We build mobile equipment for hospitals and clinics and sell it from a catalogue. Customers want a self-driving robot that spreads disinfectant mist in corridors and wards, so that staff need not walk through it.

1. Volume: 200 robots a year.
2. Carry 16 litres of water-based disinfectant. The level must be visible from outside.
3. Put out at least 2.5 litres of mist an hour, adjustable by hand, to all sides and from at least 1,100 mm above the floor.
4. Run 3.5 hours on a charge while misting, at up to 0.8 m/s.
5. Measure no more than 700 mm long, 480 mm wide and 1,450 mm tall, and weigh no more than 55 kg empty.
6. Climb, descend and stand on dry ramps of 1 in 8, also without power, and cross door sills 10 mm high.
7. Find its way and see obstacles by itself. A touch screen, its middle 850 to 1,100 mm above the floor, serves a standing user.
8. One stop button must halt both driving and misting.
9. Charge at our existing dock: 29.4 V and 8 A, through two sprung contacts on the centre line, 112 and 128 mm above the floor. The dock's infrared beacon is at 146 mm.
10. No single fault in the liquid supply may wet the electrics.
11. The liquid container must come off without tools for cleaning. The battery must come out without disturbing it.
12. Everything that the liquid or mist touches must stand up to common water-based disinfectants indoors.

Our trade is sheet metal and machining. We have no injection-moulding or die-casting tools, and these numbers don't justify any.

The designer's answer:

## What the ramp and the liquid ask for

I take 45 kg as the empty mass. For the load sums I use 477 N empty, which leaves about 3.6 kg for growth, and 634 N with 16 litres on board. I size for an 8 degree ramp, a little steeper than 1 in 8.

- Climbing full: 634 × sin 8° = 88 N.
- Each of two 150 mm drive wheels: 88 × 0.075 / 2 = 3.3 N m.
- Energy: 235 W for 3.5 hours is 823 Wh, almost without driving.
- Liquid: 16 litres at 3 litres an hour lasts 5.3 hours, so a fill outlasts a charge.

## Choices that set the layout

| Question | Chosen | Alternative, and why it loses |
|---|---|---|
| Making mist | Four ultrasonic discs, 0.75 L/h each | Pump and four spray jets: at 2.5 L/h and 5 bar each hole is about 0.1 mm wide, and clogs |
| Place of the discs | A shallow pool under the tank | In the tank: the slot for the level window alone is 131 mm tall, while the discs want 38 to 42 mm over them |
| Drive wheels | Mid-length, sprung, with four castors | Rigid wheels: at the foot of the ramp the floor lies 210 × tan 4° = 15 mm below the castors' plane, and they hang in the air |
| Body | Folded, welded steel | Rotomoulded shell: one more large mould, where folded sheet needs none |

From the floor up: chassis with battery and electronics, deck frame, sprayer, mist pipe. Three posts at the rear carry the screen. The lidar looks out of a slot 50 mm high, across the front and well back along both sides.

## Keeping the tyres on the floor

Each hub motor sits on a carrier with two 16 mm shafts, which slide straight up and down in ball bushes. Driving and braking then don't change the wheel's load. The travel is 15.5 mm up and 16 mm down, which covers the 15 mm at crest and foot.

The spring is fitted 26 mm short of its free length: 26 × 3.8 N/mm = 99 N. With the drive's own weight that makes 135 N a wheel, 270 N in all. Standing on the ramp needs a friction of 88 / 270 = 0.33; climbing needs about 0.37 with rolling resistance. At the foot of the ramp each wheel loses 57 N, but the robot then pitches only 4 degrees, which halves the pull.

| Drive, each wheel | Needed | Available |
|---|---|---|
| Torque on the ramp | 3.3 N m plus rolling | 5 rated, 12 peak |
| Holding without power | 3.3 N m | 5 N m, spring-applied brake |
| Speed | 0.8 m/s, or 102 rpm on a 150 mm tyre | 286 rpm at 5 N m |

The wheel stands 54 mm outside its shafts, so at full upward travel the floor puts (135 + 59) × 54 = 10.5 N m on two ball bushes, each 70 mm long and rated 1,230 N. As a couple over half its length, each takes 10.5 / 2 / 0.035 = 150 N.

## Keeping the pool from running over

The tank feeds the pool through a spring valve, which a float lever lifts when the level falls. The tank is otherwise airtight and breathes through a pipe whose mouth hangs 6 mm above the pool. If the valve sticks open, the rising pool shuts that mouth and the feed stops.

A standpipe 34 mm above the pool is the second defence. It leads through a spout, a funnel and a downpipe to the floor under the robot, past the electrics. The fan's air hood has a sill 21 mm above the standpipe's rim.

The fan blows filtered air over the pool. A baffle stops splashes from going straight up the chimney; mist passes round it, up a 75 mm pipe and out of four nozzles that rise 15 degrees.

The tank rests on the base's rim, and its four hollow feet reach into sockets there. It lifts straight off, and off the robot it stands on the feet, which keep valve and breather clear of the bench.

## Posts and screen

The posts are 40 × 25 × 1.5 mm tube. If 100 N pushed at screen height and one post took it all, its weak axis would see 100 × 598 / 1,540 mm³ = 39 MPa, far below the yield of S235.

## Pieces and how they are made

| Family | Material | Process, and what it asks |
|---|---|---|
| Chassis plate | S235, 4 mm | Laser and tapping; threads straight in the plate |
| Shell and lidar slot | DC01, 1.5 mm | Laser, bending, welding, powder coat |
| Deck frame, posts | S235 tube | Sawn, drilled, welded |
| Head tray and cover | 5052, 1.5 mm | Laser and bending; light, because it sits high |
| Wheel carriers | 6061 | Milled; axle slot and shaft sockets in one set-up, so that the shafts stand parallel |
| Tank, sprayer base | HDPE, 4 mm walls | Rotomoulded; drafted walls, large radii, openings routed afterwards |
| Collar, hub, sleeves, valve body | PVC | Turned; glued or sealed with rings |
| Mist pipe, nozzles | PVC pipe | Sawn; the mist pipe's ends are turned |
| Air hood, grille | PA12 | Printed from powder; no tool |
| Baffle, valve stem | 316 | Bent sheet; turned |
| Dark panels | Acrylic | Laser; the lid is bent hot |

## Bought parts, power and cables

I buy hub motors with brakes and encoders, castors, ball bushes, lidar, cameras, computer, motor driver, touch screen, discs with their drivers, and fan. The dock's 29.4 V suits seven lithium-ion cells in series: 25.9 V × 35 Ah = 906 Wh.

The stop button opens the relay that feeds both drives and sprayer. Its second contact tells the motor driver to short the windings and drop the brakes; the computer stays on.

The head's cables run inside the centre post. Two plugs join sprayer and chassis. Motor cables have slack for the suspension, and leads to removable parts have a loop.

## Building and servicing it

1. Bolt castors and drives to the chassis plate, then sensors and the electronics shelf.
2. Lower the welded shell over the lidar; slide in the battery from behind.
3. Screw on the frame and fit the head.
4. Set the finished sprayer base on its six feet, close the rear panel, seat the tank and push in the pipe.

Four screws free the rear panel, which gives access to the fuses and the power board. Two more free the battery tray, which draws out to the rear under the untouched sprayer.

## Check against the brief

- **Volume and tooling:** met; no made piece needs injection moulding or die casting.
- **16 litres, visible:** met, at the top of the level window; 20 to the brim.
- **Mist:** the discs are rated 3 L/h; what leaves the nozzles is to be tested. A knob sets the output, and four nozzles point outward about 1,290 mm up: met.
- **3.5 hours:** not shown. 906 / 235 = 3.9 hours, but sprayer and electronics alone take 9 A, or 233 W. Over 3.5 hours the pack gives 259 W, which leaves 26 for driving; the drives' mean draw has to be worked out, and the pack enlarged if it is more.
- **0.8 m/s:** met; it takes 102 rpm, and the motor's 150 W at 5 N m make 286.
- **Size:** met as drawn. Under 630 long, about 422 wide with castors swung outward, 1,300 tall. Castors of 100 mm add at least 25 mm of width, the wider track adds to that, and moving the rear ones back can add length, so both are to be checked again.
- **55 kg:** estimated at 45 kg as drawn, which leaves 10 for ballast, larger castors and leak tray; to be weighed.
- **Ramp:** torque and brakes suffice. Grip is to be tested, and a floor wet from mist may not give it. So the computer must shut the mist off from 3 m before each ramp on its map until 3 m past it, and wherever the inertial module reads more than 2 degrees. Those stretches go without mist.
- **10 mm sill:** missed from rest. With its weight about 28 mm behind the axle, the full robot puts (364 × 180 + 634 × 28) / 420 = 198 N on the two rear castors, which need roughly 185 N of push; the tyres give about 160 at a friction of 0.6. With a run, to be tested. Castors of 100 mm must come in: 198 × 0.75 = 149 N, which is too near 160 to rely on before a trial from rest. They raise the chassis, but wheels, dock contacts and receiver must keep their height; how drives and shell then fit the chassis has to be worked out. In reverse the rear castors carry 250 N and would still need 188, which their new place must bring down. The drive wheels need a friction of tan 30° = 0.58 at the sill's edge, plus rolling, so larger ones must be considered too.
- **Navigation:** missed to the rear. Lidar and depth camera leave a quarter circle there unseen, and the robot backs onto its dock; a rear sensor must come in. The rest is to be tested.
- **Screen:** met, 978 mm.
- **Stop:** met. The button stands on top of the head, 1,056 mm above the floor, where a hand presses it down and doesn't push the robot over. On the rear panel it would be only 186 mm up, too low for a standing user.
- **Dock:** contacts and receiver are at the given heights. Each lead is screwed to its contact strip 16 mm beside the centre line, because a 3 mm threaded hole on that line would lie where the dock's contact lands. Charging at 8 A is to be tested.
- **Liquid faults:** missed. A stuck feed valve meets two defences, which are to be tested, but a leaking basin seal or drain tube can wet the wiring and boards in the space below the pool. A tray there must drain leaks to the funnel, with boards and plugs outside it and its leads sealed; the room has to be worked out. The filler cap must be screwed tight, or the air lock doesn't work.
- **Tank and battery removal:** met. The tank must go straight up; tilted, its feet jam.
- **Disinfectants:** plastics, 316 and rubber were chosen for the wet path, but mist also settles on painted steel outside, and can reach the plated and blackened parts that remain under sprayer and chassis; to be tested with the liquids used. Chlorine attacks zinc and plain steel, so the screws outside on body, frame, head and sprayer are 316, and so are the frame's rivet nuts. The plated and blackened parts must follow or be sealed. Chlorine attacks polyamide and acetal too, so the made parts of these that mist reaches, such as air hood, grille and knob, must become PP.

High mass on a short base costs stability. Empty, with the rear castors swung forward, 89 N of forward force at the floor lifts the nose, and the brakes can give 133 N. The software must therefore limit the motors' thrust and hold reversing to 0.2 m/s, at which the robot's motion can raise its weight by only 0.2² / (2 × 9.81) = 2 mm. At screen height a rearward pull of 26 N is enough, so the robot must be pushed low down, never by its head. People will still pull there, so the rear castors must move back until neither that nor the brakes can tip it. How far, and with what ballast, has to be worked out, with more spring travel. Sideways, (477 × 143 - 135 × 288) / 978 = 30 N at screen height lifts the castors of one side, so the track must grow as far as 480 mm of width allow, and the ballast must help.

## A robot that can tip and leak

The model that follows doesn't yet have the larger castors, the rear castors' new place with its ballast and spring travel, the wider track, the rear sensor, the chlorine-proof parts or the leak tray. All of them hold up its release.

design.py (build123d, millimetres) builds the pieces and their assembly, and ends with product, the parts list, where each made piece names the folder of its shop programs. Its other words: bodies: what moves as one, the first standing still; joins: how the copies of a body hold; joints: a tree, each at 0 in the pose drawn; holds_by: the pair that keeps a setting, or hand, or load; stops: copies that meet at the end of a range; followers: pushed along until they touch; rolls: how it runs on the floor; springs: their two ends; cables: drawn only; order: each copy with the way it comes from, and how far; show: about six seconds of the product at work; along: threaded on before the wire is fixed; carries: the load of its use; yearly: how many are made in a year; spec: the ratings, loads, sizes and flows of such a product; drives: what moves each axis; tools: tool points with their payload. Part 1 of 4:

FILE: design.py
"""Atomising disinfection robot: a two-wheel lidar chassis that carries an ultrasonic sprayer and a touch-screen head."""

import functools
import math

from build123d import *


UP, DOWN, RIGHT, LEFT, AHEAD, BACK = (0, 0, 1), (0, 0, -1), (1, 0, 0), (-1, 0, 0), (0, 1, 0), (0, -1, 0)
SIDES = (-1, 1)  # left, right; the lidar looks toward +y
SHEET, MEDIUM, HEAVY, PLATE = 1.5, 2, 3, 4  # stock thicknesses
EDGE_BREAK = 0.3  # on the cut edges that a hand meets; drawn on brushed pieces, and left out on those that are chamfered on the mill or tumbled
CLEAR = {3: 3.4, 4: 4.5, 5: 5.5, 6: 6.6, 8: 9}  # clearance holes
CLINCH_HOLE = {4: 5.4, 5: 6.4}
STANDOFF_D, STANDOFF_L = {3: 4.2, 4: 7.1}, 10
RIVET_HOLE, RIVET_SINK = {4: 6, 5: 7}, {4: 7, 5: 8}  # for countersunk rivet nuts
CABLE_HOLE, PLUG_HOLE = 16, 30
BOARD_T, BOARD_R, FOAM_T, FILTER_T, SILICONE_T = 1.6, 2, 3, 8, 2
PILOT, PILOT_DEPTH = 2.3, 10  # for tapping screws 2.9

# Shell
BASE_W, BASE_L, BASE_Z0, BASE_Z1 = 360, 540, 100, 355
SIDE, FRONT, REAR = BASE_W / 2, BASE_L / 2, -BASE_L / 2
INSIDE = SIDE - SHEET
NOSE_R = 18
SLOT_Z0, SLOT_Z1, SLOT_END, SLOT_BACK = 205, 255, 23, 50  # lidar slot; SLOT_BACK: half of its straight rear wall
WINDOW_W, WINDOW_H, WINDOW_Z = 80, 27, 131
TOP_HOLES = [(s * 162, 181) for s in SIDES]
VENT_Z, VENT_PITCH, VENTS = 272, 6, 30
GAUGE_X, JACK_X, BUTTON_X, CONTROLS_Z, GAUGE_Z = 0, 76, 111, 186, 195
GAUGE_W, GAUGE_H = 58, 34  # its cut-out
FOOT_REACH = 18.5  # from a shell foot's screw to its wall
FEET = [(s * (INSIDE - FOOT_REACH), e * 140, 90 - 90 * s) for s in SIDES for e in SIDES]
FOOT_SPOTS = [(x, y) for x, y, _ in FEET]
APRON_Z, PANEL_GAP = 340, 0.5  # the rear panel comes off for battery, fuses and boards
REAR_SCREWS = [(s * (INSIDE - FOOT_REACH), z) for s in SIDES for z in (125, 320)]
DOCK_W, DOCK_H, DOCK_T, DOCK_R, DOCK_Z, EYE_D = 120, 96, 8, 5, 108, 8  # charging block
STRIP_L, STRIP_W, STRIP_SUNK, STRIP_LEVELS, STRIP_SCREW_X, STRIP_LEAD_X = 76, 9, 3, (4, 20), 25, 16
STRIP_TAPS, LUG_T, LUG_X, LUG_L = [(x, 0, 0) for x in (-STRIP_SCREW_X, STRIP_LEAD_X, STRIP_SCREW_X)], 0.8, 3.3, 14  # the lead is screwed straight to the brass, beside the line where the dock's contacts land
STRIP_POCKET = (STRIP_L + 0.6, STRIP_W + 0.6, 3.3)
DOCK_EYE, DOCK_GUIDES = (0, 38), [(s * 18, -28) for s in SIDES]
DOCK_SCREWS = [(s * 50, v) for s in SIDES for v in (8, 38)]

# Running gear
PLATE_TOP = BASE_Z0 + PLATE
CASTOR_X, CASTOR_Y, CASTOR_D, CASTOR_W, CASTOR_TRAIL, CASTOR_PLATE_T = 143, 210, 75, 25, 30, 2.5
CASTOR_HOLES = (51.5, 61.5)
CASTORS = {"front left": (-1, 1), "front right": (1, 1), "rear left": (-1, -1), "rear right": (1, -1)}
CASTOR_BOLTS = [(s * CASTOR_X + a * CASTOR_HOLES[0] / 2, e * CASTOR_Y + b * CASTOR_HOLES[1] / 2) for s, e in CASTORS.values() for a in SIDES for b in SIDES]
WHEEL_X, WHEEL_D, WHEEL_W = 145, 150, 44
AXLE_Z, AXLE_D, AXLE_FLATS, AXLE_END = WHEEL_D / 2, 17, 14, 73
# Each hub has a spring-applied brake of 5 N m under a bulge of its cover; on an 8 degree ramp the full robot asks 3.3 of each
BRAKE_D, BRAKE_BORE, BRAKE_T, BRAKE_Z, HUB_BULGE, MOTOR_CABLE_D = 100, 46, 17, -26, 8, 7
ARCH_X, ARCH_HALF, ARCH_Z, ARCH_FOOT = 112.5, 80, 170, 96  # inside of the arch that shuts each tyre off from the electrics
ARCH_SCREWS = [(WHEEL_X, e * 91) for e in SIDES]
GUARD_X, GUARD_L, GUARD_DEPTH, GUARD_Z, GUARD_LIP = 174, 186, 39, 17, 26
GUARD_SCREWS = [(151, e * 108) for e in SIDES]
# Each drive wheel is guided straight up and down on two shafts, so that neither driving nor braking changes its load
CARRIER_X, CARRIER_W, CARRIER_H, CARRIER_L, CARRIER_TOP = 91, 30, 25, 172, 81.5
AXLE_SLOT_W, AXLE_SLOT_DEPTH = AXLE_D + 0.1, CARRIER_TOP - AXLE_Z + AXLE_FLATS / 2
CLAMP_T, CLAMP_SINK, CLAMP_SCREWS = 5, 11.2, [(a * 7, b * 14) for a in SIDES for b in SIDES]  # the screws take 1.5 N m
CLAMP_Z = AXLE_Z + AXLE_FLATS / 2
SHAFT_Y, SHAFT_D, SHAFT_L, SHAFT_THREAD, SHAFT_PLAY = 72, 16, 130, 16.5, 0.05
SHAFTS = [(s * CARRIER_X, e * SHAFT_Y) for s in SIDES for e in SIDES]
BUSH_D, BUSH_L, BUSH_FLANGE, BUSH_T, BUSH_PCD, BUSH_SINK = 28, 70, 37, 6, 38, 4.1  # double linear ball bush LMK16LUU
BUSH_HOLES = [(a * BUSH_PCD / math.sqrt(8), b * BUSH_PCD / math.sqrt(8)) for a in SIDES for b in SIDES]
BUSH_SCREWS = [(x + u, y + v) for x, y in SHAFTS for u, v in BUSH_HOLES]
BUFFER_D, BUFFER_T = 24, 3
BUMP, DROOP = BASE_Z0 - CARRIER_TOP - BUFFER_T, 16  # at the crest and the foot of an 8 degree ramp the floor lies 15 above and below the castors' plane
SHAFT_TOP = PLATE_TOP + BUSH_L + DROOP + BUFFER_T
SHAFT_SOCKET = CARRIER_TOP - (SHAFT_TOP - SHAFT_L)
SPRING_D, SPRING_WIRE, SPRING_COILS, SPRING_FITTED, SPRING_FREE = 30, 3, 11, 73, 99  # 3.8 N/mm and 99 N, which puts 135 N on the wheel
# Empty, 477 N stand 25 behind the axle and 286 high: the front castors stay down to 133 N of thrust (89 with the rear ones swung forward), and the ramp takes 66
# Full, 634 N: the ramp takes 88, and needs a dry floor, with a friction of 0.37 to climb and 0.33 for the brakes to hold
SEAT_D, SEAT_FLANGE, SEAT_SPIGOT, SEAT_H = 30, 3, 23, 8
SPRING_Z = CLAMP_Z + CLAMP_T + SEAT_FLANGE
TOWER_ROOF, TOWER_HALF = SPRING_Z + SPRING_FITTED + SEAT_FLANGE, 27
BRACKET_W = 36
TOWER_SCREWS = [(a * 9, b * 45.5) for a in SIDES for b in SIDES]

# Inside the chassis
PILLAR_L, PILLARS = 50, [(s * CARRIER_X, 0) for s in SIDES]
SHELF_Z, SHELF_W, SHELF_Y0, SHELF_Y1 = TOWER_ROOF + PLATE + PILLAR_L, 240, -215, 70
SHELF_TOP = SHELF_Z + MEDIUM
UPRIGHTS, UPRIGHT_HOLE_Y = [(s * 99, -160) for s in SIDES], 19
UPRIGHT_SCREWS = [(x + a * 9, y + UPRIGHT_HOLE_Y) for x, y in UPRIGHTS for a in SIDES]
SHELF_SCREWS = [*PILLARS, *((x, y - UPRIGHT_HOLE_Y) for x, y in UPRIGHTS)]
# Two P-clips under the shelf hold the leads of the rear panel, whose bights end short of all that moves
CLIP_X, CLIP_Y, CLIP_D, CLIP_W, CLIP_T, CLIP_REACH, BIGHT_Y = 34, -200, 10, 10, 1.2, 13, -100
CLIP_Z, CLIP_LEGS, CLIP_SCREWS = SHELF_Z - CLIP_T - CLIP_D / 2, 2 * CLIP_T + 0.2, [(s * (CLIP_X - CLIP_REACH), CLIP_Y) for s in SIDES]
# The battery lies well ahead of the axle, where it balances posts and head, in a tray that draws out to the rear
BATTERY_W, BATTERY_L, BATTERY_H, BATTERY_Y, BATTERY_LEAD = 124, 220, 70, 100, (-45, 50)
CORE_D, CORE_PITCH = 5, 7.2  # single cores of 4 mm2 in silicone, on the pins of an XT60 plug
BATTERY_Z = PLATE_TOP + MEDIUM
STRAP_W, STRAP_END, PAD_GAP, BATTERY_PLAY = 30, 133, 2, 0.5
STRAP_STUDS = [(0, e * 123) for e in SIDES]
TRAY_Y0, TRAY_Y1 = -250, BATTERY_Y + STRAP_END
TRAY_SCREWS, KEEPERS, KEEPER_D, KEEPER_L = [(s * 48, -240) for s in SIDES], [(s * 45, 222) for s in SIDES], 7, 2.5
LIDAR_Y, LIDAR_Z, LIDAR_D = 195, 183, 70
LIDAR_SCREWS = [(a * 20, b * 20) for a in SIDES for b in SIDES]
LIDAR_FEET = [(a * 84, b * 18) for a in SIDES for b in SIDES]
CAMERA_Y, CAMERA_SCREW_X, CAMERA_FEET = 239, 22, [(s * 52, 14) for s in SIDES]
DRIVER_AT, DRIVER_H, DRIVER_SCREWS = (-45, -66), 34, [(a * 55, b * 18) for a in SIDES for b in SIDES]
DRIVER_PORTS = {"left": (-36, 14), "right": (36, 14), "stop": (-38, -14), "supply": (-18, -14), "bus": (18, -14)}
CONVERTER_AT, CONVERTER_H, CONVERTER_SCREWS, CONVERTER_PORTS = (68, -70), 32, [(s * 42, 0) for s in SIDES], {"in": (-18, -22), "out": (18, -22)}
MOTOR_HOLES = [(s * 125, -106) for s in SIDES]
ANTENNA_AT, SPEAKER_AT = (-90, 130), (88, -228)
SPEAKER_H, SPEAKER_SCREWS = 20, [(a * 16.5, b * 16.5) for a in SIDES for b in SIDES]
COMPUTER_AT, COMPUTER_H, COMPUTER_SCREWS = (0, 20), 40, [(a * 73, b * 35) for a in SIDES for b in SIDES]
COMPUTER_PORTS = {"bus": (-48, 35), "lidar": (-24, 35), "antenna": (0, 35), "camera": (24, 35), "speaker": (48, 35),
                  "inertial": (-54, -35), "dock": (-34, -35), "sprayer": (-12, -35), "control": (10, -35), "head": (32, -35), "supply": (54, -35)}
IMU_AT, IMU_SCREW_X = (-99, 40), 15
POWER_Y, POWER_W, POWER_L = -160, 150, 90
POWER_HOLES = [(x, b * 40) for x in (-70, 0, 70) for b in SIDES]
POWER_PORTS = {"battery": (-45, -36), "dock": (14, -37), "charger": (37, -37), "button": (48, -37), "gauge": (60, -37), "stop": (-18, 14), "halt": (-36, 14),
               "drives": (-52, 37), "sprayer": (-20, 37), "control": (18, 37), "head": (40, 37), "computer": (55, 37)}
POWER_Z = SHELF_Z + STANDOFF_L
DOWNPIPE_AT, DOWNPIPE_D, DOWNPIPE_WALL, DOWNPIPE_L, DOWNPIPE_HOLE = (133, -137), 20, 1.5, 278, 25  # PVC pipe 20 x 1.5: leads the sprayer's overflow under the robot
FUNNEL_Z, FUNNEL_D, FUNNEL_MOUTH, FUNNEL_H, FUNNEL_SOCKET = BASE_Z1 + 2, 34, 30, 27, 10  # its rim stands above the deck, and the sprayer's spout may stray 9 in it

# Deck frame and posts
RAIL, TUBE_WALL, TUBE_R, POST_W, POST_WALL = 25, 2, 2, 40, 1.5
FRAME_FRONT, FRAME_TOP = 160, BASE_Z1 + RAIL
FRAME_L, FRAME_Y = FRAME_FRONT - REAR, (FRAME_FRONT + REAR) / 2
POST_Y, POST_TOP, ELBOW_R = REAR + RAIL / 2, 920, 30
POST_L, BEAM_L = POST_TOP - POST_W - FRAME_TOP, BASE_W - 2 * POST_W
FRONT_SCREWS_X, REAR_SCREWS_X, ACCESS_D, DUCT_D = (-150, 0, 150), (-80, 80), 11, 18
FRAME_SCREWS = [(x, FRAME_FRONT - RAIL / 2) for x in FRONT_SCREWS_X] + [(x, POST_Y) for x in REAR_SCREWS_X]
GUSSET_L, GUSSET_H, GUSSET_RAIL_HOLES, GUSSET_POST_HOLE = 98, 93, (RAIL / 2, 55, 88), 76
HEAD_SCREWS_X = (-80, -35, 35, 80)

# Head, from the middle of the cross member's top
HEAD_W, HEAD_H, HEAD_BEND = 210, 111, 2.5
HEAD_CORNERS = [(90, SHEET), (59, HEAD_H), (-27, HEAD_H), (-94, SHEET)]  # chin, brow, crown, tail
COVER_SCREWS = [(a * 70, b * 74) for a in SIDES for b in SIDES]
SCREEN_W, SCREEN_H = 184, 110  # the cover glass
SCREEN_PANEL, SCREEN_PANEL_T, SCREEN_CASE, SCREEN_DEPTH, SCREEN_SCREW_X = (165, 100), 6, (124, 72), 21, 50  # the usual 7 inch module, with its computer behind it
SCREEN_CUT = [size + 1.5 for size in SCREEN_PANEL]
SCREEN_PORTS = {"supply": -4, "data": 4, "camera": -30, "button": 45, "usb": -52}
TURRET_Y, TURRET_D, TURRET_H, TURRET_BORE, TURRET_PANE = 17, 66, 50, 48, 58
TURRET_SCREWS = [(28.5 * math.cos(math.radians(a)), 28.5 * math.sin(math.radians(a))) for a in (0, 120, 240)]
MARKER_SCREWS = [(0, e * 14) for e in SIDES]
WAKE_AT, STOP_AT, USB_AT = (75, 22), (-75, 22), (-17, -38)

# Sprayer, from where the pipe's axis meets the seam between base and tank
SPRAYER_Y, SEAM_Z = -43, 533
CASE_W, CASE_L, BELT, CASE_Z0, CASE_Z1 = 344, 368, -105, -141, 220  # widest at the parting line BELT
DRAFT, WALL, CASE_CHAMFER, CASE_BLEND, SHOULDER_R, BILGE_R, BELT_STEP = 1, 4, 12, 8, 28, 40, 0.8
STEP_W, STEP_L, STEP_R, STEP_DRAFT, STEP_PLAY, WELL, SUMP = 300, 324, 34, 30, 1.5, -10, -6  # locating step
# Off the robot the tank stands on four hollow feet, with valve and breather clear. On it they reach 62 into sockets of the base:
# the tank lifts straight off, but a push on the pipe cocks the feet fast in their sockets at 3 degrees, and it can't tip
TANK_FEET, TANK_FOOT, TANK_FOOT_Z, TANK_FOOT_DRAFT, TANK_FOOT_PLAY = [(a * 124, b * 116) for a in SIDES for b in SIDES], (28, 46, 10), -72, 1.5, 1.3
BASIN_W, BASIN_Y0, BASIN_Y1, BASIN_Z = 144, -56, 130, -88
CHAMBER_W, CHAMBER_Y0, CHAMBER_Y1, CHAMBER_Z = 184, -137, 62, 80
CHIMNEY_D, SOCKET_D, SOCKET_DEPTH = 81, 82, 34
PANEL_W, PANEL_FRONT, PANEL_R, PANEL_T, LID_Y, LID_Z = 264, 152, 20, 2, -76, 190
PANEL_Z, GRIP = CASE_Z1 - PANEL_T, (220, 46, 15)  # the finger hollow under the lid's edge
FLUTE_W, FLUTE_DEPTH, FLUTE_STEP, FLUTE_MARGIN, BORDER_INSET, BORDER_REAR = 2.5, 0.5, 14, 5, 10, -130  # slanted flutes in a border, across top panel and lid
FILLER_Y, FILLER_D, FILLER_WELL, FILLER_Z = -113, 40, (150, 68, 25), 193  # a screw cap in a well under the lid
NECK_D, NECK_BORE, NECK_H, CAP_D = 44, 35, 20, 52  # canister thread DIN 45
LEVEL_Z, LEVEL_L, LEVEL_W = 104, 131, 13  # a slot through the wall, with a clear pane in a black seal
GLAZING_GAP, GLAZING_BITE, GLAZING_LIP, GLAZING_LIP_T = 1.5, 0.2, (2, 1.25), 1.2  # the seal's web is squeezed by a fifth, and its lips lie on wall and pane
KNOB_Z, KNOB_D, KNOB_H, KNOB_SCREW_Z, POT_HOLE, FASCIA_W, FASCIA_H = -52, 40, 16, 9, 7.5, 136, 90
KNOB_BORES, FASCIA_SCREW = [(6.1, 13.5), (36, 4)], (0, 13.5)  # diameter and depth, for the shaft and over its nut and the panel's screw
GRILLE_Z, GRILLE_W, GRILLE_H, INLET_W, INLET_H, INLET_R, GRILLE_SCREW_X = -71, 172, 86, 142, 74, 6, 80
GRILLE_FIELDS, NOTCH, NOTCH_Z, NOTCH_SUNK = [(-49, 38), (0, 48), (49, 38)], (45, 14, 6), -25, 3  # middle and length of the slots; a finger notch above them
FILTER, GASKET_OUTSIDE, GASKET_INSIDE = (INLET_W - 4, INLET_H - 4, 4), (212, 302, 30), (188, 278, 18)  # width, length, radius
GRILLE_SKIRT, FILTER_SEAT, FILTER_LIP = 10, (INLET_W - 5, INLET_H - 5), 3  # the filter is tucked behind a lip, which holds it against the fan's suction
GASKET_T = 6  # soft EPDM foam, 2.5 kPa at a third: the empty tank's weight closes it
HATCH_W, HATCH_L, HATCH_R = 240, 264, 12
SPRAYER_FEET = [(s * 135, y) for s in SIDES for y in (-138, 0, 138)]
FLOOR_Z = CASE_Z0 - MEDIUM
FOOT_D, FOOT_H, FOOT_PIN, FOOT_PIN_L = 18, SEAM_Z + FLOOR_Z - FRAME_TOP - MEDIUM, 8, 4
FOOT_NUT_HOLE, FOOT_NUT_SEAT = 7, (13, 1)  # slotted rivet nuts for plastics, since the rotomould takes no inserts
EARS = [(s * 60, -192) for s in SIDES]  # the feet locate the sprayer, and two screws behind it hold it down
DISCS, DISC_NECK, DISC_HOLE = [(a * 26, b * 26) for a in SIDES for b in SIDES], 26, 26.5
FAN_Y, FAN_HOLE, FAN_SCREWS = -98, 56, [(a * 25, b * 25) for a in SIDES for b in SIDES]
HOOD_W, HOOD_H, HOOD_SILL, HOOD_Z = 64, 68, 18, WELL + 0.8 * SILICONE_T
BAFFLE_W, BAFFLE_L, BAFFLE_T, BAFFLE_SCREWS = 132, 88, 1, [(s * 9, 39) for s in SIDES]  # it is screwed to the hood, 108 above the pool
LOW_AT, HIGH_AT, DRAIN_AT, COCK_X, COCK_Z = (-24, 60), (-50, 58), (0, 0), -100, -88
# The tank is airtight, and gets its air through a breather whose mouth hangs 6 over the pool. If the valve leaks or sticks, the pool shuts this mouth,
# and the feed stops within 0.45 L, which the air and the walls give; the basin holds 0.7 L more before it overflows
BREATHER_AT, BREATHER_D, BREATHER_WALL, BREATHER_Z, BREATHER_L, BREATHER_HOLE = (-8, 111), 20, 2, -40, 248, 20.2  # PE pipe 20 x 2
# The overflow stands beside the float, 34 above the pool and 21 under the hood's sill; an 8 degree ramp and a start's wave raise the pool there by 18 to 22
OVERFLOW_AT, OVERFLOW_BORE, OVERFLOW_THREAD, HOSE_D, HOSE_Z, HOSE_BEND = (49, 52), 9, 14, 12, -125, (62, -80)
STANDPIPE_D, STANDPIPE_BORE, STANDPIPE_H, STANDPIPE_THREAD, STANDPIPE_STEM = 22, 16, 75, (-12, -3), -29
HOSE_AT = (DOWNPIPE_AT[0], DOWNPIPE_AT[1] - SPRAYER_Y)
SEAL_T, SEAL_SET = 1.5, 1.2  # flat seals, free and squeezed
# The feed valve screws into a boss G3/4 from below, and comes out whole for cleaning
VALVE_AT, BOSS_HOLE, BOSS_D, BOSS_Z, VALVE_THREAD, VALVE_PITCH = (-48, 92), 32, 42, SUMP - 4, 26.44, 1.814
VALVE_TOP, VALVE_SHOULDER, VALVE_END, VALVE_FLANGE, VALVE_RELIEF = SUMP + WALL, BOSS_Z - SEAL_SET, -16, 36, (23.6, 3)
VALVE_POCKET, VALVE_POCKET_Z, VALVE_PORTS, PORT_D, VALVE_LIFT = 18, -9, 6, 2.5, 5
BEAD_D, BEAD_LAND, BEAD_Z = 15, 0.3, VALVE_TOP + 0.8  # 0.9 to 1.2 N on this land are 60 to 80 kPa, against 1.7 of liquid
VALVE_SPRING_D, VALVE_SPRING_WIRE, VALVE_SPRING_COILS, VALVE_SPRING_FREE, VALVE_SPRING_L = 8.5, 0.5, 9, 19, 12  # 0.12 N/mm and 0.83 N
RETAINER_D, RETAINER_T, RETAINER_SPIGOT, RETAINER_Z = 11, 1.5, 7.1, VALVE_POCKET_Z - VALVE_SPRING_L
VALVE_CLIP_Z = RETAINER_Z - RETAINER_T
STEM_D, STEM_BORE, STEM_HEAD, STEM_END, POPPET_T = 4, 4.2, 18, -26, SILICONE_T
POPPET_Z = BEAD_Z + POPPET_T - 0.03  # the bead sinks so far into silicone of 30 Shore A
CLIP_GROOVE_D, CLIP_GROOVE_W, STEM_TOP = 3.2, 0.7, POPPET_Z + 2  # for a clip DIN 6799 3.2
# The float's 53 g pull with 33 N mm, and the valve needs 19 under a full tank and 14 under an empty one: the pool stands 38 to 42 over the discs.
# A turn of the level screw moves it by 2, and takes up what the two mouldings stray
FLOAT_ARM, FLOAT_REACH, FLOAT_DROP, LEVER_T, LEVER_HOLE = 16, 64, 12, 8, 4.2
FLOAT_D, FLOAT_H, TONGUE_D, TONGUE_H = 50, 22, 40, 2
FLOAT_PIN_Z = STEM_END - 5.5 - LEVER_T / 2
FLOAT_AT = (VALVE_AT[0] + FLOAT_ARM, VALVE_AT[1])
POST_Z, POST_SIZE, POST_SCREWS, POST_THREAD = BASIN_Z + 0.8 * SILICONE_T, (14, 30), [(0, e * 9) for e in SIDES], 12
PIN_Z, PIN_HOLE = FLOAT_PIN_Z - POST_Z, 4.1
POST_H, POST_SLOT = PIN_Z + 6, 8.5
POST_SLOT_Z = PIN_Z - POST_SIZE[0] / 2 * math.tan(math.radians(FLOAT_DROP)) - LEVER_T / 2 / math.cos(math.radians(FLOAT_DROP))  # the lever stops on the slot's floor
MIST_DRIVERS = [(s * 100, y) for s in SIDES for y in (-35, 45)]
MIST_DRIVER_SCREW_Y, MIST_DRIVER_H = 22, 32
PLUGS = {"signal": (-95, -105), "power": (95, -105)}
SPRAY_Y, SPRAY_W, SPRAY_L = -102, 120, 56
SPRAY_HOLES = [(x, b * 23) for x in (-55, 0, 55) for b in SIDES]
SPRAY_PORTS = {"knob": (-42, 20), "high": (-28, 20), "low": (-12, 20), **{f"mist {k + 1}": (10 + 11 * k, 19) for k in range(4)},
               "signal": (-42, -20), "fan": (-16, -20), "power": (40, -20)}
SPRAY_Z = FLOOR_Z + STANDOFF_L
COLLAR_D, COLLAR_NECK, COLLAR_H, COLLAR_RIM, COLLAR_SPIGOT, COLLAR_LEDGE = 118, 84, 26, 5, 32, 9
RING_Z, RING_GROOVE_D, RING_GROOVE_W = 14, 79.2, 3.4  # for an O-ring 75 x 2.5 round the pipe
SPIGOT_D, SPIGOT_RING_Z, SPIGOT_GROOVE_D = SOCKET_D - 0.2, -27, 78  # for another in the tank's socket
PIPE_D, PIPE_WALL, PIPE_L, PIPE_PLAY = 75, 2.3, 500, 0.3  # PVC pipe 75 x 2.3
PIPE_Z = CASE_Z1 - COLLAR_SPIGOT + COLLAR_LEDGE
# Lead-ins to ISO 3601-2, with rounded edges: 0.8 deep on the pipe, which squeezes its ring by 0.4, and 1.1 in the socket, which squeezes by 0.5
LEAD_ANGLE, LEAD_R, PIPE_LEAD, SOCKET_LEAD = 15, 0.5, 3, 4
LEAD_SLOPE = math.tan(math.radians(LEAD_ANGLE))
PIPE_NOSE, SOCKET_MOUTH = PIPE_D - 2 * PIPE_LEAD * LEAD_SLOPE, SOCKET_D + 2 * SOCKET_LEAD * LEAD_SLOPE
PANEL_HOLE = SOCKET_D + 4  # under the collar's flange; the collar's ring passes without touching it
HUB_D, HUB_H, HUB_BORE, HUB_SOCKET, HUB_TURN = 81, 52, 56, 14, -22
SLEEVE_D, SLEEVE_START, SLEEVE_L, SLEEVE_HOLE, SLEEVE_SOCKET = 30, 30, 34, 30.2, 24
HUB_Z = PIPE_Z + PIPE_L - HUB_SOCKET
NOZZLE_D, NOZZLE_WALL, NOZZLE_L, NOZZLE_RISE, NOZZLE_Z = 25, 2, 157, 15, 21  # PVC pipe 25 x 2
NOZZLE_START, NOZZLE_BORE = SLEEVE_START + SLEEVE_L - SLEEVE_SOCKET, NOZZLE_D - 2 * NOZZLE_WALL


def on(at, axis=UP, x=None):
    """A place whose z runs along axis."""
    return Plane(origin=at, x_dir=x, z_dir=axis).location


def level(spots, z, about=(0, 0)):
    return [(about[0] + x, about[1] + y, z) for x, y in spots]


def block(x0, x1, y0, y1, z0, z1, mode=Mode.ADD):
    with Locations(((x0 + x1) / 2, (y0 + y1) / 2, (z0 + z1) / 2)):
        Box(abs(x1 - x0), abs(y1 - y0), abs(z1 - z0), mode=mode)


def rod(d, z0, z1, at=(0, 0), mode=Mode.ADD):
    with Locations((*at, (z0 + z1) / 2)):
        Cylinder(d / 2, abs(z1 - z0), mode=mode)


def holes(d, spots, axis, depth):
    with Locations(*[on(spot, axis) for spot in spots]):
        Cylinder(d / 2, depth, align=(Align.CENTER, Align.CENTER, Align.MIN), mode=Mode.SUBTRACT)


def rivet_holes(d, spots, axis, wall):
    with Locations(*[on(spot, -Vector(axis)) for spot in spots]):
        CounterSinkHole(RIVET_HOLE[d] / 2, RIVET_SINK[d] / 2, wall + 1, 90)


def bent(plane, corners, t, radius=None):
    """The section of a bent sheet: one face runs through the corners, and the metal lies to the left of it."""
    points = [Vector(p) for p in corners]
    ways = [(b - a).normalized() for a, b in zip(points, points[1:])]
    normals = [Vector(-w.Y, w.X) for w in ways]
    mitres = [normals[0], *((a + b) / (1 + a.dot(b)) for a, b in zip(normals, normals[1:])), normals[-1]]
    far = [p + m * t for p, m in zip(points, mitres)]
    with BuildSketch(plane) as section:
        Polygon(*points, *far[::-1], align=None)
        for k in range(1, len(points) - 1):
            left = ways[k - 1].cross(ways[k]).Z > 0
            fillet(section.vertices().sort_by_distance(points[k])[0], (radius or t) + t * left)
            fillet(section.vertices().sort_by_distance(far[k])[0], (radius or t) + t * (not left))
    return section.sketch


def cut_edges(sheet):
    """The edges that the laser leaves on both faces of a thin piece."""
    narrow = sheet.faces().filter_by(lambda face: 2 * face.area / face.outer_wire().length < SHEET)
    rims = [edge for face in narrow for edge in face.edges()]
    return [edge for edge in rims if rims.count(edge) == 1]


def hat(plane, reach, half, height, t):
    """A top-hat section on two feet, twice half wide and height high inside."""
    return bent(plane, [(-reach, 0), (-half, 0), (-half, height), (half, height), (half, 0), (reach, 0)], t)


def rounded(plane, width, height, r, at=(0, 0)):
    with BuildSketch(plane) as outline:
        with Locations(at):
            RectangleRounded(width, height, r)
    return outline.sketch


def spun(*outline):
    """Half the section of a round piece, as (radius, z)."""
    with BuildSketch(Plane.XZ) as section:
        Polygon(*outline, align=None)
    return section.sketch


def drill_hole(d, depth):
    """A blind hole up from z = 0, with the drill's point."""
    with BuildPart() as hole:
        revolve(spun((0, 0), (d / 2, 0), (d / 2, depth), (0, depth + 0.3 * d)), Axis.Z)
    return hole.part


def hexagon(across, z):
    with BuildSketch(Plane.XY.offset(z)) as outline:
        RegularPolygon(across / 2, 6, major_radius=False)
    return outline.sketch


# ---- Chassis plate and shell

PLATE_TAPS = {3: [(SPEAKER_AT[0] + x, SPEAKER_AT[1] + y) for x, y in SPEAKER_SCREWS], 5: KEEPERS,
              4: [*((s * CARRIER_X + x, y) for s in SIDES for x, y in TOWER_SCREWS), *BUSH_SCREWS, *((s * x, y) for s in SIDES for x, y in GUARD_SCREWS + ARCH_SCREWS), *UPRIGHT_SCREWS,
                  *((x, LIDAR_Y + y) for x, y in LIDAR_FEET), *((x, CAMERA_Y + y) for x, y in CAMERA_FEET), *TRAY_SCREWS]}


def make_chassis_plate():
    with BuildPart() as plate:
        with BuildSketch(Plane.XY.offset(BASE_Z0)) as outline:
            Rectangle(2 * INSIDE - 2, BASE_L - 2 * SHEET - 2)
            fillet(outline.vertices().group_by(Axis.Y)[-1], NOSE_R - SHEET - 1)
            fillet(outline.vertices().group_by(Axis.Y)[0], 3)
            with Locations(*[(s * (ARCH_X + GUARD_X - HEAVY) / 2, 0) for s in SIDES]):
                RectangleRounded(GUARD_X - HEAVY - ARCH_X, 2 * ARCH_HALF, 6, mode=Mode.SUBTRACT)
            with Locations(*[(s * (CARRIER_X + 10), 0) for s in SIDES]):
                RectangleRounded(CARRIER_W + 30, 2 * TOWER_HALF - 2, 6, mode=Mode.SUBTRACT)
        extrude(amount=PLATE)
        holes(CLEAR[6], level(CASTOR_BOLTS, BASE_Z0), UP, PLATE)
        holes(SHAFT_D + 2, level(SHAFTS, BASE_Z0), UP, PLATE)
        holes(CLEAR[5], level(FOOT_SPOTS, BASE_Z0), UP, PLATE)  # wide for the welded feet's M4
        for d, spots in PLATE_TAPS.items():
            holes(d, level(spots, BASE_Z0), UP, PLATE)
        holes(5.5, level([(x, y) for x in (-10, 0, 10) for y in (-10, 0, 10)], BASE_Z0, SPEAKER_AT), UP, PLATE)
        holes(CABLE_HOLE, level(MOTOR_HOLES, BASE_Z0), UP, PLATE)
        holes(12.5, level([ANTENNA_AT], BASE_Z0), UP, PLATE)
        holes(DOWNPIPE_HOLE, level([DOWNPIPE_AT], BASE_Z0), UP, PLATE)
    return plate.part


def shell_wrap_blank():
    with BuildPart() as wrap:
        extrude(bent(Plane.XY.offset(BASE_Z0), [(SIDE, REAR), (SIDE, FRONT), (-SIDE, FRONT), (-SIDE, REAR)], SHEET, NOSE_R - SHEET), amount=SLOT_Z0 - BASE_Z0)
        with BuildSketch(Plane.YZ.offset(INSIDE), Plane.YZ.offset(-SIDE)) as cheek:
            Polygon((REAR, SLOT_Z0), (SLOT_END, SLOT_Z0), (SLOT_END, SLOT_Z1), (FRONT, SLOT_Z1), (FRONT, BASE_Z1), (REAR, BASE_Z1), align=None)
            fillet(cheek.vertices().group_by(Axis.Y)[-1], 2 * SHEET)
        extrude(amount=SHEET)
        extrude(rounded(Plane.XZ.offset(-FRONT), WINDOW_W, WINDOW_H, 2, (0, WINDOW_Z)), amount=SHEET, mode=Mode.SUBTRACT)
    return wrap.part


def make_shell_wrap():
    with BuildPart() as wrap:
        add(shell_wrap_blank())
        chamfer(cut_edges(wrap), EDGE_BREAK)
    return wrap.part


TOP_DUCTS = level(PLUGS.values(), BASE_Z1, (0, SPRAYER_Y))  # for the sprayer's plugs


def make_shell_top():
    with BuildPart() as top:
        extrude(bent(Plane.YZ, [(FRONT, SLOT_Z1), (FRONT, BASE_Z1), (REAR, BASE_Z1), (REAR, APRON_Z)], SHEET), amount=INSIDE, both=True)
        holes(4, level(TOP_HOLES, BASE_Z1), DOWN, SHEET)
        holes(CLINCH_HOLE[5], level(FRAME_SCREWS, BASE_Z1), DOWN, SHEET)
        holes(CABLE_HOLE, [(0, POST_Y, BASE_Z1)], DOWN, SHEET)
        holes(PLUG_HOLE, TOP_DUCTS, DOWN, SHEET)
        holes(DOWNPIPE_HOLE, level([DOWNPIPE_AT], BASE_Z1), DOWN, SHEET)
    return top.part


def make_rear_panel():
    height = APRON_Z - PANEL_GAP - BASE_Z0
    with BuildPart() as panel:
        extrude(rounded(Plane.XZ.offset(-REAR), 2 * (INSIDE - PANEL_GAP), height, SHEET, (0, BASE_Z0 + height / 2)), amount=-SHEET)
        holes(CLEAR[5], [(x, REAR, z) for x, z in REAR_SCREWS], AHEAD, SHEET)  # wide for the welded feet's M4
        for x, d in ((JACK_X, 12.2), (BUTTON_X, 19.2)):  # the standard holes of 12 and 19 mm panel parts
            holes(d, [(x, REAR, CONTROLS_Z)], AHEAD, SHEET)
        holes(CLEAR[3], [(x, REAR, DOCK_Z + v) for x, v in DOCK_SCREWS], AHEAD, SHEET)
        with BuildSketch(Plane.XZ.offset(-REAR)):
            with Locations((GAUGE_X, GAUGE_Z)):
                RectangleRounded(GAUGE_W, GAUGE_H, 1)
            with Locations((0, DOCK_Z + 22)):
                RectangleRounded(66, 46, 3)  # behind the charging block
            with Locations((0, VENT_Z)):
                with GridLocations(VENT_PITCH, 0, VENTS, 1):
                    SlotOverall(10, 2, rotation=90)
        extrude(amount=-SHEET, mode=Mode.SUBTRACT)
    return panel.part


SLOT_WALL = [(SIDE - 0.7, SLOT_END + 0.9), (SLOT_BACK, SLOT_END + SIDE + 0.2 - SLOT_BACK)]  # its right wing, at 45 degrees


def slot_outline(z, corner):
    (_, y0), (x1, y1), lap = *SLOT_WALL, 8
    with BuildSketch(Plane.XY.offset(z)) as outline:
        Polygon((INSIDE, y0 - lap), (INSIDE, FRONT - SHEET), (-INSIDE, FRONT - SHEET), (-INSIDE, y0 - lap), (-x1 + 2, y1 - lap + 1), (x1 - 2, y1 - lap + 1), align=None)
        fillet(outline.vertices().group_by(Axis.Y)[-1], corner)
    return outline.sketch


def make_slot_floor():
    with BuildPart() as floor:
        extrude(slot_outline(SLOT_Z0 - SHEET, NOSE_R - SHEET), amount=SHEET)
        holes(LIDAR_D + 4, [(0, LIDAR_Y, SLOT_Z0)], DOWN, SHEET)
    return floor.part


def make_slot_ceiling():
    with BuildPart() as ceiling:
        extrude(slot_outline(SLOT_Z1, 0.5), amount=SHEET)
    return ceiling.part


def slot_wall_blank():
    with BuildPart() as wall:
        extrude(bent(Plane.XY.offset(SLOT_Z0), SLOT_WALL + [(-x, y) for x, y in SLOT_WALL[::-1]], SHEET), amount=SLOT_Z1 - SLOT_Z0)
    return wall.part


def make_slot_wall():
    with BuildPart() as wall:
        add(slot_wall_blank())
        chamfer(cut_edges(wall), EDGE_BREAK)
    return wall.part


def make_shell_foot():
    with BuildPart() as foot:
        extrude(bent(Plane.XZ, [(-10, 0), (FOOT_REACH, 0), (FOOT_REACH, 30)], PLATE), amount=15, both=True)
        holes(4, [(0, 0, 0)], UP, PLATE)
    return foot.part


def make_sensor_window():
    with BuildPart() as pane:
        extrude(rounded(Plane.XY, WINDOW_W + 20, WINDOW_H + 18, 4), amount=PANEL_T)
    return pane.part


def make_charging_block():
    with BuildPart() as body:
        extrude(rounded(Plane.XY, DOCK_W, DOCK_H, DOCK_R), amount=DOCK_T)
        for v in STRIP_LEVELS:
            extrude(rounded(Plane.XY.offset(DOCK_T), *STRIP_POCKET, (0, v)), amount=-STRIP_SUNK, mode=Mode.SUBTRACT)
            holes(CLEAR[3], [(s * STRIP_SCREW_X, v, 0) for s in SIDES], UP, DOCK_T)
        holes(EYE_D, level([DOCK_EYE, *DOCK_GUIDES, *((STRIP_LEAD_X, v) for v in STRIP_LEVELS)], 0), UP, DOCK_T)
        holes(3, level(DOCK_SCREWS, 0), UP, DOCK_T)
    return body.part


def make_charging_contact():
    with BuildPart() as strip:
        extrude(rounded(Plane.XY, STRIP_L, STRIP_W, 3), amount=PLATE)
        holes(3, STRIP_TAPS, UP, PLATE)
    return strip.part


# ---- Suspension

def make_wheel_guard():
    half, inner = GUARD_L / 2, GUARD_X - GUARD_DEPTH
    with BuildPart() as guard:
        extrude(bent(Plane.XY.offset(GUARD_Z), [(inner, -half), (GUARD_X, -half), (GUARD_X, half), (inner, half)], HEAVY), amount=BASE_Z0 - GUARD_Z - 10)
        block(GUARD_X - HEAVY, GUARD_X, -half + 10, half - 10, BASE_Z0 - 10, BASE_Z0 - 1)
        extrude(bent(Plane.YZ.offset(inner), [(half, BASE_Z0 - 10), (half, BASE_Z0 - HEAVY), (half + GUARD_LIP, BASE_Z0 - HEAVY)], HEAVY), amount=GUARD_DEPTH - 9)
        mirror(about=Plane.XZ)
        holes(CLEAR[4], level(GUARD_SCREWS, BASE_Z0), DOWN, HEAVY)
    return guard.part


def make_wheel_arch():  # the shell's wall closes its outer side
    outer, relief = INSIDE - SHEET, 2 * SHEET
    low, high, flat = PLATE_TOP + SHEET + relief, ARCH_Z - relief, ARCH_X + relief
    with BuildPart() as arch:
        extrude(bent(Plane.XY.offset(low), [(outer, -ARCH_HALF), (ARCH_X, -ARCH_HALF), (ARCH_X, ARCH_HALF), (outer, ARCH_HALF)], SHEET), amount=high - low)
        extrude(bent(Plane.XZ, [(ARCH_X, PLATE_TOP + 0.5), (ARCH_X, ARCH_Z), (outer, ARCH_Z)], SHEET), amount=ARCH_HALF - relief, both=True)
        block(flat, outer, -ARCH_HALF - SHEET, ARCH_HALF + SHEET, ARCH_Z, ARCH_Z + SHEET)
        extrude(bent(Plane.YZ.offset(flat), [(ARCH_HALF, ARCH_Z - 0.5), (ARCH_HALF, PLATE_TOP), (ARCH_FOOT, PLATE_TOP)], SHEET), amount=outer - flat)
        mirror(about=Plane.XZ)
        holes(CLEAR[4], level(ARCH_SCREWS, PLATE_TOP), UP, SHEET)
    return arch.part


CARRIER_SOCKETS = [(0, e * SHAFT_Y) for e in SIDES]


def make_wheel_carrier():
    with BuildPart() as carrier:
        block(-CARRIER_W / 2, CARRIER_W / 2, -CARRIER_L / 2, CARRIER_L / 2, -CARRIER_H, 0)
        block(-CARRIER_W / 2, CARRIER_W / 2, -AXLE_SLOT_W / 2, AXLE_SLOT_W / 2, -AXLE_SLOT_DEPTH, 0, Mode.SUBTRACT)
        holes(SHAFT_D + SHAFT_PLAY, level(CARRIER_SOCKETS, 0), DOWN, SHAFT_SOCKET)
        chamfer(carrier.edges().filter_by(GeomType.CIRCLE).group_by(Axis.Z)[-1], 0.5)
        holes(CLEAR[8], level(CARRIER_SOCKETS, 0), DOWN, CARRIER_H)
        holes(5, level(CLAMP_SCREWS, 0), DOWN, CARRIER_H)
    return carrier.part


def make_guide_shaft():  # cut from hard-chromed shafting 16 h6, which is soft in its core
    with BuildPart() as shaft:
        rod(SHAFT_D, 0, SHAFT_L)
        chamfer(shaft.edges().filter_by(GeomType.CIRCLE), 0.5)
        for z, inward in ((0, UP), (SHAFT_L, DOWN)):
            holes(8, [(0, 0, z)], inward, SHAFT_THREAD)
            with Locations(on((0, 0, z), inward)):
                add(drill_hole(6.8, SHAFT_THREAD + 4), mode=Mode.SUBTRACT)
    return shaft.part


def make_axle_clamp():
    with BuildPart() as clamp:
        extrude(rounded(Plane.XY, CARRIER_W, 44, 4), amount=CLAMP_T)
        with Locations(*level(CLAMP_SCREWS, CLAMP_T)):
            CounterSinkHole(CLEAR[5] / 2, CLAMP_SINK / 2, CLAMP_T, 90)
        holes(4, [(0, 0, 0)], UP, CLAMP_T)
    return clamp.part


def make_spring_tower():
    with BuildPart() as tower:
        extrude(hat(Plane.YZ, TOWER_HALF + 25, TOWER_HALF, TOWER_ROOF - PLATE_TOP, PLATE), amount=BRACKET_W / 2, both=True)
        holes(CLEAR[4], [*level(TOWER_SCREWS, 0), (0, 0, TOWER_ROOF - PLATE_TOP)], UP, PLATE)
    return tower.part


SEAT_OUTLINE = [(SEAT_SPIGOT / 2 - 1, SEAT_H), (SEAT_SPIGOT / 2, SEAT_H - 1), (SEAT_SPIGOT / 2, SEAT_FLANGE), (SEAT_D / 2, SEAT_FLANGE), (SEAT_D / 2, 0)]


def make_spring_seat():
    with BuildPart() as seat:
        revolve(spun((0, SEAT_H), *SEAT_OUTLINE, (0, 0)), Axis.Z)
        holes(CLEAR[4], [(0, 0, 0)], UP, SEAT_H)
    return seat.part


def make_ring(outside, bore, length):
    """A plain ring: a coil spring as fitted, a washer or a flat seal."""
    with BuildPart() as ring:
        rod(outside, 0, length)
        rod(bore, 0, length, mode=Mode.SUBTRACT)
    return ring.part


def make_wheel_spring():
    return make_ring(SPRING_D, SPRING_D - 2 * SPRING_WIRE, SPRING_FITTED)


# ---- Brackets in the chassis

def make_upright():
    height, reach = SHELF_Z - PLATE_TOP, UPRIGHT_HOLE_Y + 10
    with BuildPart() as upright:
        extrude(bent(Plane.YZ, [(-reach, height - PLATE), (-PLATE / 2, height - PLATE), (-PLATE / 2, 0), (reach, 0)], PLATE), amount=BRACKET_W / 2, both=True)
        holes(CLEAR[4], [(a * 9, UPRIGHT_HOLE_Y, 0) for a in SIDES], UP, PLATE)
        holes(4, [(0, -UPRIGHT_HOLE_Y, height)], DOWN, PLATE)
    return upright.part


IMU_SCREWS = [(IMU_AT[0], IMU_AT[1] + e * IMU_SCREW_X) for e in SIDES]
SHELF_NUTS = [(x + u, y + v) for (x, y), screws in ((COMPUTER_AT, COMPUTER_SCREWS), (DRIVER_AT, DRIVER_SCREWS), (CONVERTER_AT, CONVERTER_SCREWS)) for u, v in screws]


def make_shelf():
    half = SHELF_W / 2
    with BuildPart() as shelf:
        extrude(bent(Plane.XZ.offset(-SHELF_Y1), [(-half, 18), (-half, 0), (half, 0), (half, 18)], MEDIUM), amount=SHELF_Y1 - SHELF_Y0)
        holes(CLEAR[5], level(SHELF_SCREWS, 0), UP, MEDIUM)
        holes(STANDOFF_D[3], level(POWER_HOLES, 0, (0, POWER_Y)), UP, MEDIUM)
        holes(CLINCH_HOLE[4], level(SHELF_NUTS + CLIP_SCREWS, 0), UP, MEDIUM)
        holes(CLEAR[3], level(IMU_SCREWS, 0), UP, MEDIUM)
    return shelf.part


def make_battery_tray():  # its nose slides under the heads of two shoulder screws, and its tail is screwed down behind the shelf
    half, slot = BATTERY_W / 2 + BATTERY_PLAY + MEDIUM, KEEPER_D + 0.5
    with BuildPart() as tray:
        extrude(bent(Plane.XZ.offset(-TRAY_Y1), [(-half, 20), (-half, 0), (half, 0), (half, 20)], MEDIUM), amount=TRAY_Y1 - TRAY_Y0)
        with BuildSketch():
            with Locations(*KEEPERS):
                SlotCenterPoint((0, 10), (0, 0), slot)
            with Locations(*[(x, TRAY_Y1) for x, _ in KEEPERS]):
                RegularPolygon(slot, 4)  # lead-in
        extrude(amount=MEDIUM, mode=Mode.SUBTRACT)
        holes(CLEAR[5], level(TRAY_SCREWS, 0), UP, MEDIUM)
        holes(4, level(STRAP_STUDS, 0, (0, BATTERY_Y)), UP, MEDIUM)
    return tray.part


def make_battery_strap():
    with BuildPart() as strap:
        extrude(hat(Plane.YZ, STRAP_END, BATTERY_L / 2 + BATTERY_PLAY, BATTERY_H + PAD_GAP, SHEET), amount=STRAP_W / 2, both=True)
        holes(CLEAR[5], level(STRAP_STUDS, 0), UP, SHEET)
    return strap.part


def make_battery_pad():
    with BuildPart() as pad:
        extrude(rounded(Plane.XY, STRAP_W - 2, BATTERY_L - 20, 3), amount=FOAM_T)
    return pad.part


def make_lidar_bracket():
    height = LIDAR_Z - PLATE_TOP
    with BuildPart() as bracket:
        extrude(hat(Plane.XZ, 94, BATTERY_W / 2 + 6, height - MEDIUM, MEDIUM), amount=30, both=True)
        holes(CLEAR[5], level(LIDAR_FEET, 0), UP, MEDIUM)
        holes(CLEAR[3], level(LIDAR_SCREWS, height), DOWN, MEDIUM)
    return bracket.part


def make_camera_bracket():
    with BuildPart() as bracket:
        extrude(bent(Plane.YZ, [(-MEDIUM, 40), (-MEDIUM, 0), (23, 0)], MEDIUM), amount=60, both=True)
        holes(CLEAR[4], level(CAMERA_FEET, 0), UP, MEDIUM)
        holes(CLEAR[3], [(s * CAMERA_SCREW_X, 0, WINDOW_Z - PLATE_TOP) for s in SIDES], BACK, MEDIUM)
    return bracket.part


def make_downpipe():
    return make_ring(DOWNPIPE_D, DOWNPIPE_D - 2 * DOWNPIPE_WALL, DOWNPIPE_L)


FUNNEL_NECK, FUNNEL_SEAT, FUNNEL_THROAT = DOWNPIPE_D / 2 + 3, DOWNPIPE_D / 2 + 0.1, DOWNPIPE_D / 2 - DOWNPIPE_WALL
FUNNEL_OUTLINE = [(FUNNEL_NECK, 0), (FUNNEL_NECK, FUNNEL_SOCKET + 2), (FUNNEL_D / 2, FUNNEL_H - 8), (FUNNEL_D / 2, FUNNEL_H)]
FUNNEL_BOWL = [(FUNNEL_MOUTH / 2, FUNNEL_H), (FUNNEL_MOUTH / 2, FUNNEL_H - 7), (FUNNEL_THROAT, FUNNEL_SOCKET + 2)]
FUNNEL_INSIDE = [(FUNNEL_SEAT + 0.6, 0), (FUNNEL_SEAT, 1), (FUNNEL_SEAT, FUNNEL_SOCKET), (FUNNEL_THROAT, FUNNEL_SOCKET)]


def make_funnel():
    with BuildPart() as funnel:
        revolve(spun(*FUNNEL_OUTLINE, *FUNNEL_BOWL, *FUNNEL_INSIDE[::-1]), Axis.Z)
    return funnel.part


def bare_board(width, length, spots):
    with BuildPart() as board:
        extrude(rounded(Plane.XY, width, length, BOARD_R), amount=BOARD_T)
        holes(3.2, level(spots, 0), UP, BOARD_T)
    return board.part


def make_power_board():
    return bare_board(POWER_W, POWER_L, POWER_HOLES)


def make_spray_board():
    return bare_board(SPRAY_W, SPRAY_L, SPRAY_HOLES)


# ---- Deck frame and posts

def tube(width, height, length, wall, mitred=False):
    """Steel tube along x; mitred, its long side is toward -y."""
    with BuildPart() as stock:
        with BuildSketch(Plane.YZ):
            RectangleRounded(width, height, TUBE_R)
            Rectangle(width - 2 * wall, height - 2 * wall, mode=Mode.SUBTRACT)
        extrude(amount=length / 2, both=True)
        if mitred:
            for s in SIDES:
                split(bisect_by=Plane((s * (length - width) / 2, 0, 0), z_dir=(-s, -1, 0)))
    return stock.part


RAIL_NUTS = [(u - FRAME_L / 2, -RAIL / 2, 0) for u in GUSSET_RAIL_HOLES]
POST_NUTS = [(GUSSET_POST_HOLE - RAIL - POST_L / 2, -POST_W / 2, 0)]
BEAM_NUTS = [(x, 0, POST_W / 2) for x in HEAD_SCREWS_X]

def make_side_rail():
    with BuildPart() as rail:
        add(tube(RAIL, RAIL, FRAME_L, TUBE_WALL, mitred=True))
        rivet_holes(5, RAIL_NUTS, AHEAD, TUBE_WALL)
    return rail.part


def end_rail(screws_x, duct):
    with BuildPart() as rail:
        add(tube(RAIL, RAIL, BASE_W, TUBE_WALL, mitred=True))
        holes(CLEAR[6], [(x, 0, -RAIL / 2) for x in screws_x], UP, TUBE_WALL)
        holes(ACCESS_D, [(x, 0, RAIL / 2) for x in screws_x], DOWN, TUBE_WALL)
        if duct:
            holes(DUCT_D, [(0, 0, RAIL / 2)], DOWN, RAIL)
    return rail.part


def make_front_rail():
    return end_rail(FRONT_SCREWS_X, duct=False)


def make_rear_rail():
    return end_rail(REAR_SCREWS_X, duct=True)


def make_outer_post():
    with BuildPart() as post:
        add(tube(POST_W, RAIL, POST_L, POST_WALL))
        rivet_holes(5, POST_NUTS, AHEAD, POST_WALL)
    return post.part


def make_centre_post():
    return tube(POST_W, RAIL, POST_L, POST_WALL)


def make_cross_member():
    with BuildPart() as beam:
        add(tube(RAIL, POST_W, BEAM_L, POST_WALL))
        holes(DUCT_D, [(0, 0, POST_W / 2)], DOWN, POST_W)
        rivet_holes(5, BEAM_NUTS, DOWN, POST_WALL)
    return beam.part


def make_post_elbow():
    with BuildPart() as elbow:
        with BuildSketch() as outline:
            Rectangle(POST_W, POST_W, align=Align.MIN)
            fillet(outline.vertices().sort_by_distance((POST_W, POST_W))[0], ELBOW_R)
        extrude(amount=RAIL)
    return elbow.part


def make_deck_plate():
    with BuildPart() as deck:
        with BuildSketch():
            with Locations((0, -9)):
                RectangleRounded(332, 384, 6)
            RectangleRounded(HATCH_W - 4, HATCH_L - 4, HATCH_R, mode=Mode.SUBTRACT)
            with Locations((HOSE_AT[0] - FUNNEL_D, HOSE_AT[1])):
                SlotCenterPoint((0, 0), (FUNNEL_D, 0), FUNNEL_D + 6, mode=Mode.SUBTRACT)
        extrude(amount=MEDIUM)
        holes(FOOT_PIN + 0.5, level(SPRAYER_FEET, 0), UP, MEDIUM)
        holes(STANDOFF_D[4], level(EARS, 0), UP, MEDIUM)
    return deck.part


GUSSET_HOLES = [(u, RAIL / 2) for u in GUSSET_RAIL_HOLES] + [(RAIL / 2, GUSSET_POST_HOLE)]


def make_gusset():
    with BuildPart() as gusset:
        with BuildSketch() as outline:
            Polygon((0, 0), (GUSSET_L, 0), (GUSSET_L, RAIL - 2), (RAIL + 3, GUSSET_H), (0, GUSSET_H), align=None)
            fillet(outline.vertices(), 3)
        extrude(amount=MEDIUM)
        holes(CLEAR[5], level(GUSSET_HOLES, 0), UP, MEDIUM)
    return gusset.part


# ---- Head

CHIN, BROW, CROWN, TAIL = (Vector(p) for p in HEAD_CORNERS)
FACE_WAY, SCREEN_WAY = (BROW - CHIN).normalized(), (CROWN - TAIL).normalized()
SCREEN_MIDDLE = (CROWN + TAIL) / 2 + SCREEN_WAY * 2.5
SCREEN = Plane((0, SCREEN_MIDDLE.X, SCREEN_MIDDLE.Y), RIGHT, (0, -SCREEN_WAY.Y, SCREEN_WAY.X))


def make_head_tray():
    half, gap, knee = HEAD_W / 2 - 0.5, SHEET + 0.5, 7
    front = lambda z: CHIN.X + (FACE_WAY.X * (z - SHEET) - gap) / FACE_WAY.Y
    rear = lambda z: TAIL.X + (SCREEN_WAY.X * (z - SHEET) + gap) / SCREEN_WAY.Y
    top = HEAD_H - gap
    with BuildPart() as tray:
        extrude(bent(Plane.XZ, [(-half, top), (-half, 0), (half, 0), (half, top)], SHEET), amount=100, both=True)
        with BuildSketch(Plane.YZ) as cheek:
            Polygon((rear(knee), 0), (front(knee), 0), (front(knee), knee), (front(top), top), (rear(top), top), (rear(knee), knee), align=None)
            fillet(cheek.vertices().group_by(Axis.Y)[-1], 2)
        extrude(amount=HEAD_W, both=True, mode=Mode.INTERSECT)
        holes(CLEAR[5], [(x, 0, 0) for x in HEAD_SCREWS_X], UP, SHEET)
        holes(CLEAR[4], level(COVER_SCREWS, 0), UP, SHEET)
        holes(CABLE_HOLE, [(0, 0, 0)], UP, SHEET)
        holes(16.2, level([USB_AT], 0), UP, SHEET)
    return tray.part


def make_head_cover():
    with BuildPart() as cover:
        extrude(bent(Plane.YZ, [(64, SHEET), *HEAD_CORNERS, (-64, SHEET)], SHEET, HEAD_BEND), amount=HEAD_W / 2, both=True)
        front, rear = CHIN + FACE_WAY * 7, TAIL + SCREEN_WAY * 9
        across_front, across_rear = Vector(FACE_WAY.Y, -FACE_WAY.X) * 3, Vector(SCREEN_WAY.Y, -SCREEN_WAY.X) * 3
        with BuildSketch(Plane.YZ.offset(HEAD_W / 2 - 4), Plane.YZ.offset(-HEAD_W / 2)):  # the returns pass between the tray's cheeks
            Polygon((-100, 0), (100, 0), front + across_front, front - across_front, rear + across_rear, rear - across_rear, align=None)
        extrude(amount=4, mode=Mode.SUBTRACT)
        extrude(rounded(SCREEN, *SCREEN_CUT, 2), amount=-SHEET, mode=Mode.SUBTRACT)
        holes(CLINCH_HOLE[4], level(COVER_SCREWS, SHEET), UP, SHEET)
        holes(CLEAR[3], level(TURRET_SCREWS + MARKER_SCREWS, HEAD_H, (0, TURRET_Y)), DOWN, SHEET)
        holes(12.2, level([(0, TURRET_Y), WAKE_AT], HEAD_H), DOWN, SHEET)
        holes(22.3, level([STOP_AT], HEAD_H), DOWN, SHEET)
    return cover.part


def make_screen_bracket():
    half, z = SCREEN_PANEL[0] / 2 + 7.5, -SCREEN_DEPTH - SHEET
    with BuildPart() as bracket:
        extrude(bent(Plane.XZ, [(-half, -SHEET), (-half, z), (half, z), (half, -SHEET)], SHEET), amount=14, both=True)
        holes(CLEAR[3], [(s * SCREEN_SCREW_X, 0, z) for s in SIDES], UP, SHEET)
    return bracket.part


def make_screen_seal():
    with BuildPart() as seal:
        extrude(rounded(Plane.XY, SCREEN_W - 1, SCREEN_H - 1, 3), amount=SEAL_T)
        extrude(rounded(Plane.XY, *SCREEN_CUT, 2), amount=SEAL_T, mode=Mode.SUBTRACT)
    return seal.part


TURRET_OUTLINE = [(TURRET_D / 2 - 1, TURRET_H), (TURRET_D / 2, TURRET_H - 1), (TURRET_D / 2, 0)]
TURRET_INSIDE = [(TURRET_PANE / 2 + 0.15, TURRET_H), (TURRET_PANE / 2 + 0.15, TURRET_H - PANEL_T), (TURRET_BORE / 2, TURRET_H - PANEL_T), (TURRET_BORE / 2, 0)]


def make_camera_turret():
    with BuildPart() as turret:
        revolve(spun(*TURRET_OUTLINE, *TURRET_INSIDE[::-1]), Axis.Z)
        with Locations(*TURRET_SCREWS):
            add(drill_hole(PILOT, PILOT_DEPTH), mode=Mode.SUBTRACT)
    return turret.part


def make_turret_window():
    with BuildPart() as pane:
        rod(TURRET_PANE, 0, PANEL_T)
    return pane.part


# ---- Sprayer

def lean(z):
    """How far the drafted wall has come in from the parting line at this level."""
    return abs(z - BELT) * math.tan(math.radians(DRAFT))


def wall_at(end, z):
    """The front (1) or rear (-1) wall at this level, as a plane that looks outward."""
    tilt = math.radians(DRAFT)
    return Plane((0, end * (CASE_L / 2 - lean(z)), z), (-end, 0, 0), (0, end * math.cos(tilt), math.sin(tilt)))


def mound(width, length, r, z0, z1, draft, edge, at=(0, 0), grow=0):
    """A drafted, rounded block from z0 to z1 with its far edge rounded, grown all round by grow."""
    wider = 2 * grow / math.cos(math.radians(draft))
    with BuildPart() as body:
        extrude(rounded(Plane((*at, z0), RIGHT, UP if z1 > z0 else DOWN), width + wider, length + wider, r + wider / 2), amount=abs(z1 - z0) + grow, taper=draft)
        if edge:
            fillet(body.faces().sort_by(Axis.Z)[-1 if z1 > z0 else 0].edges(), edge + grow)
    return body.part


def case_chamfer(inset):
    return CASE_CHAMFER - inset * (2 - math.sqrt(2))
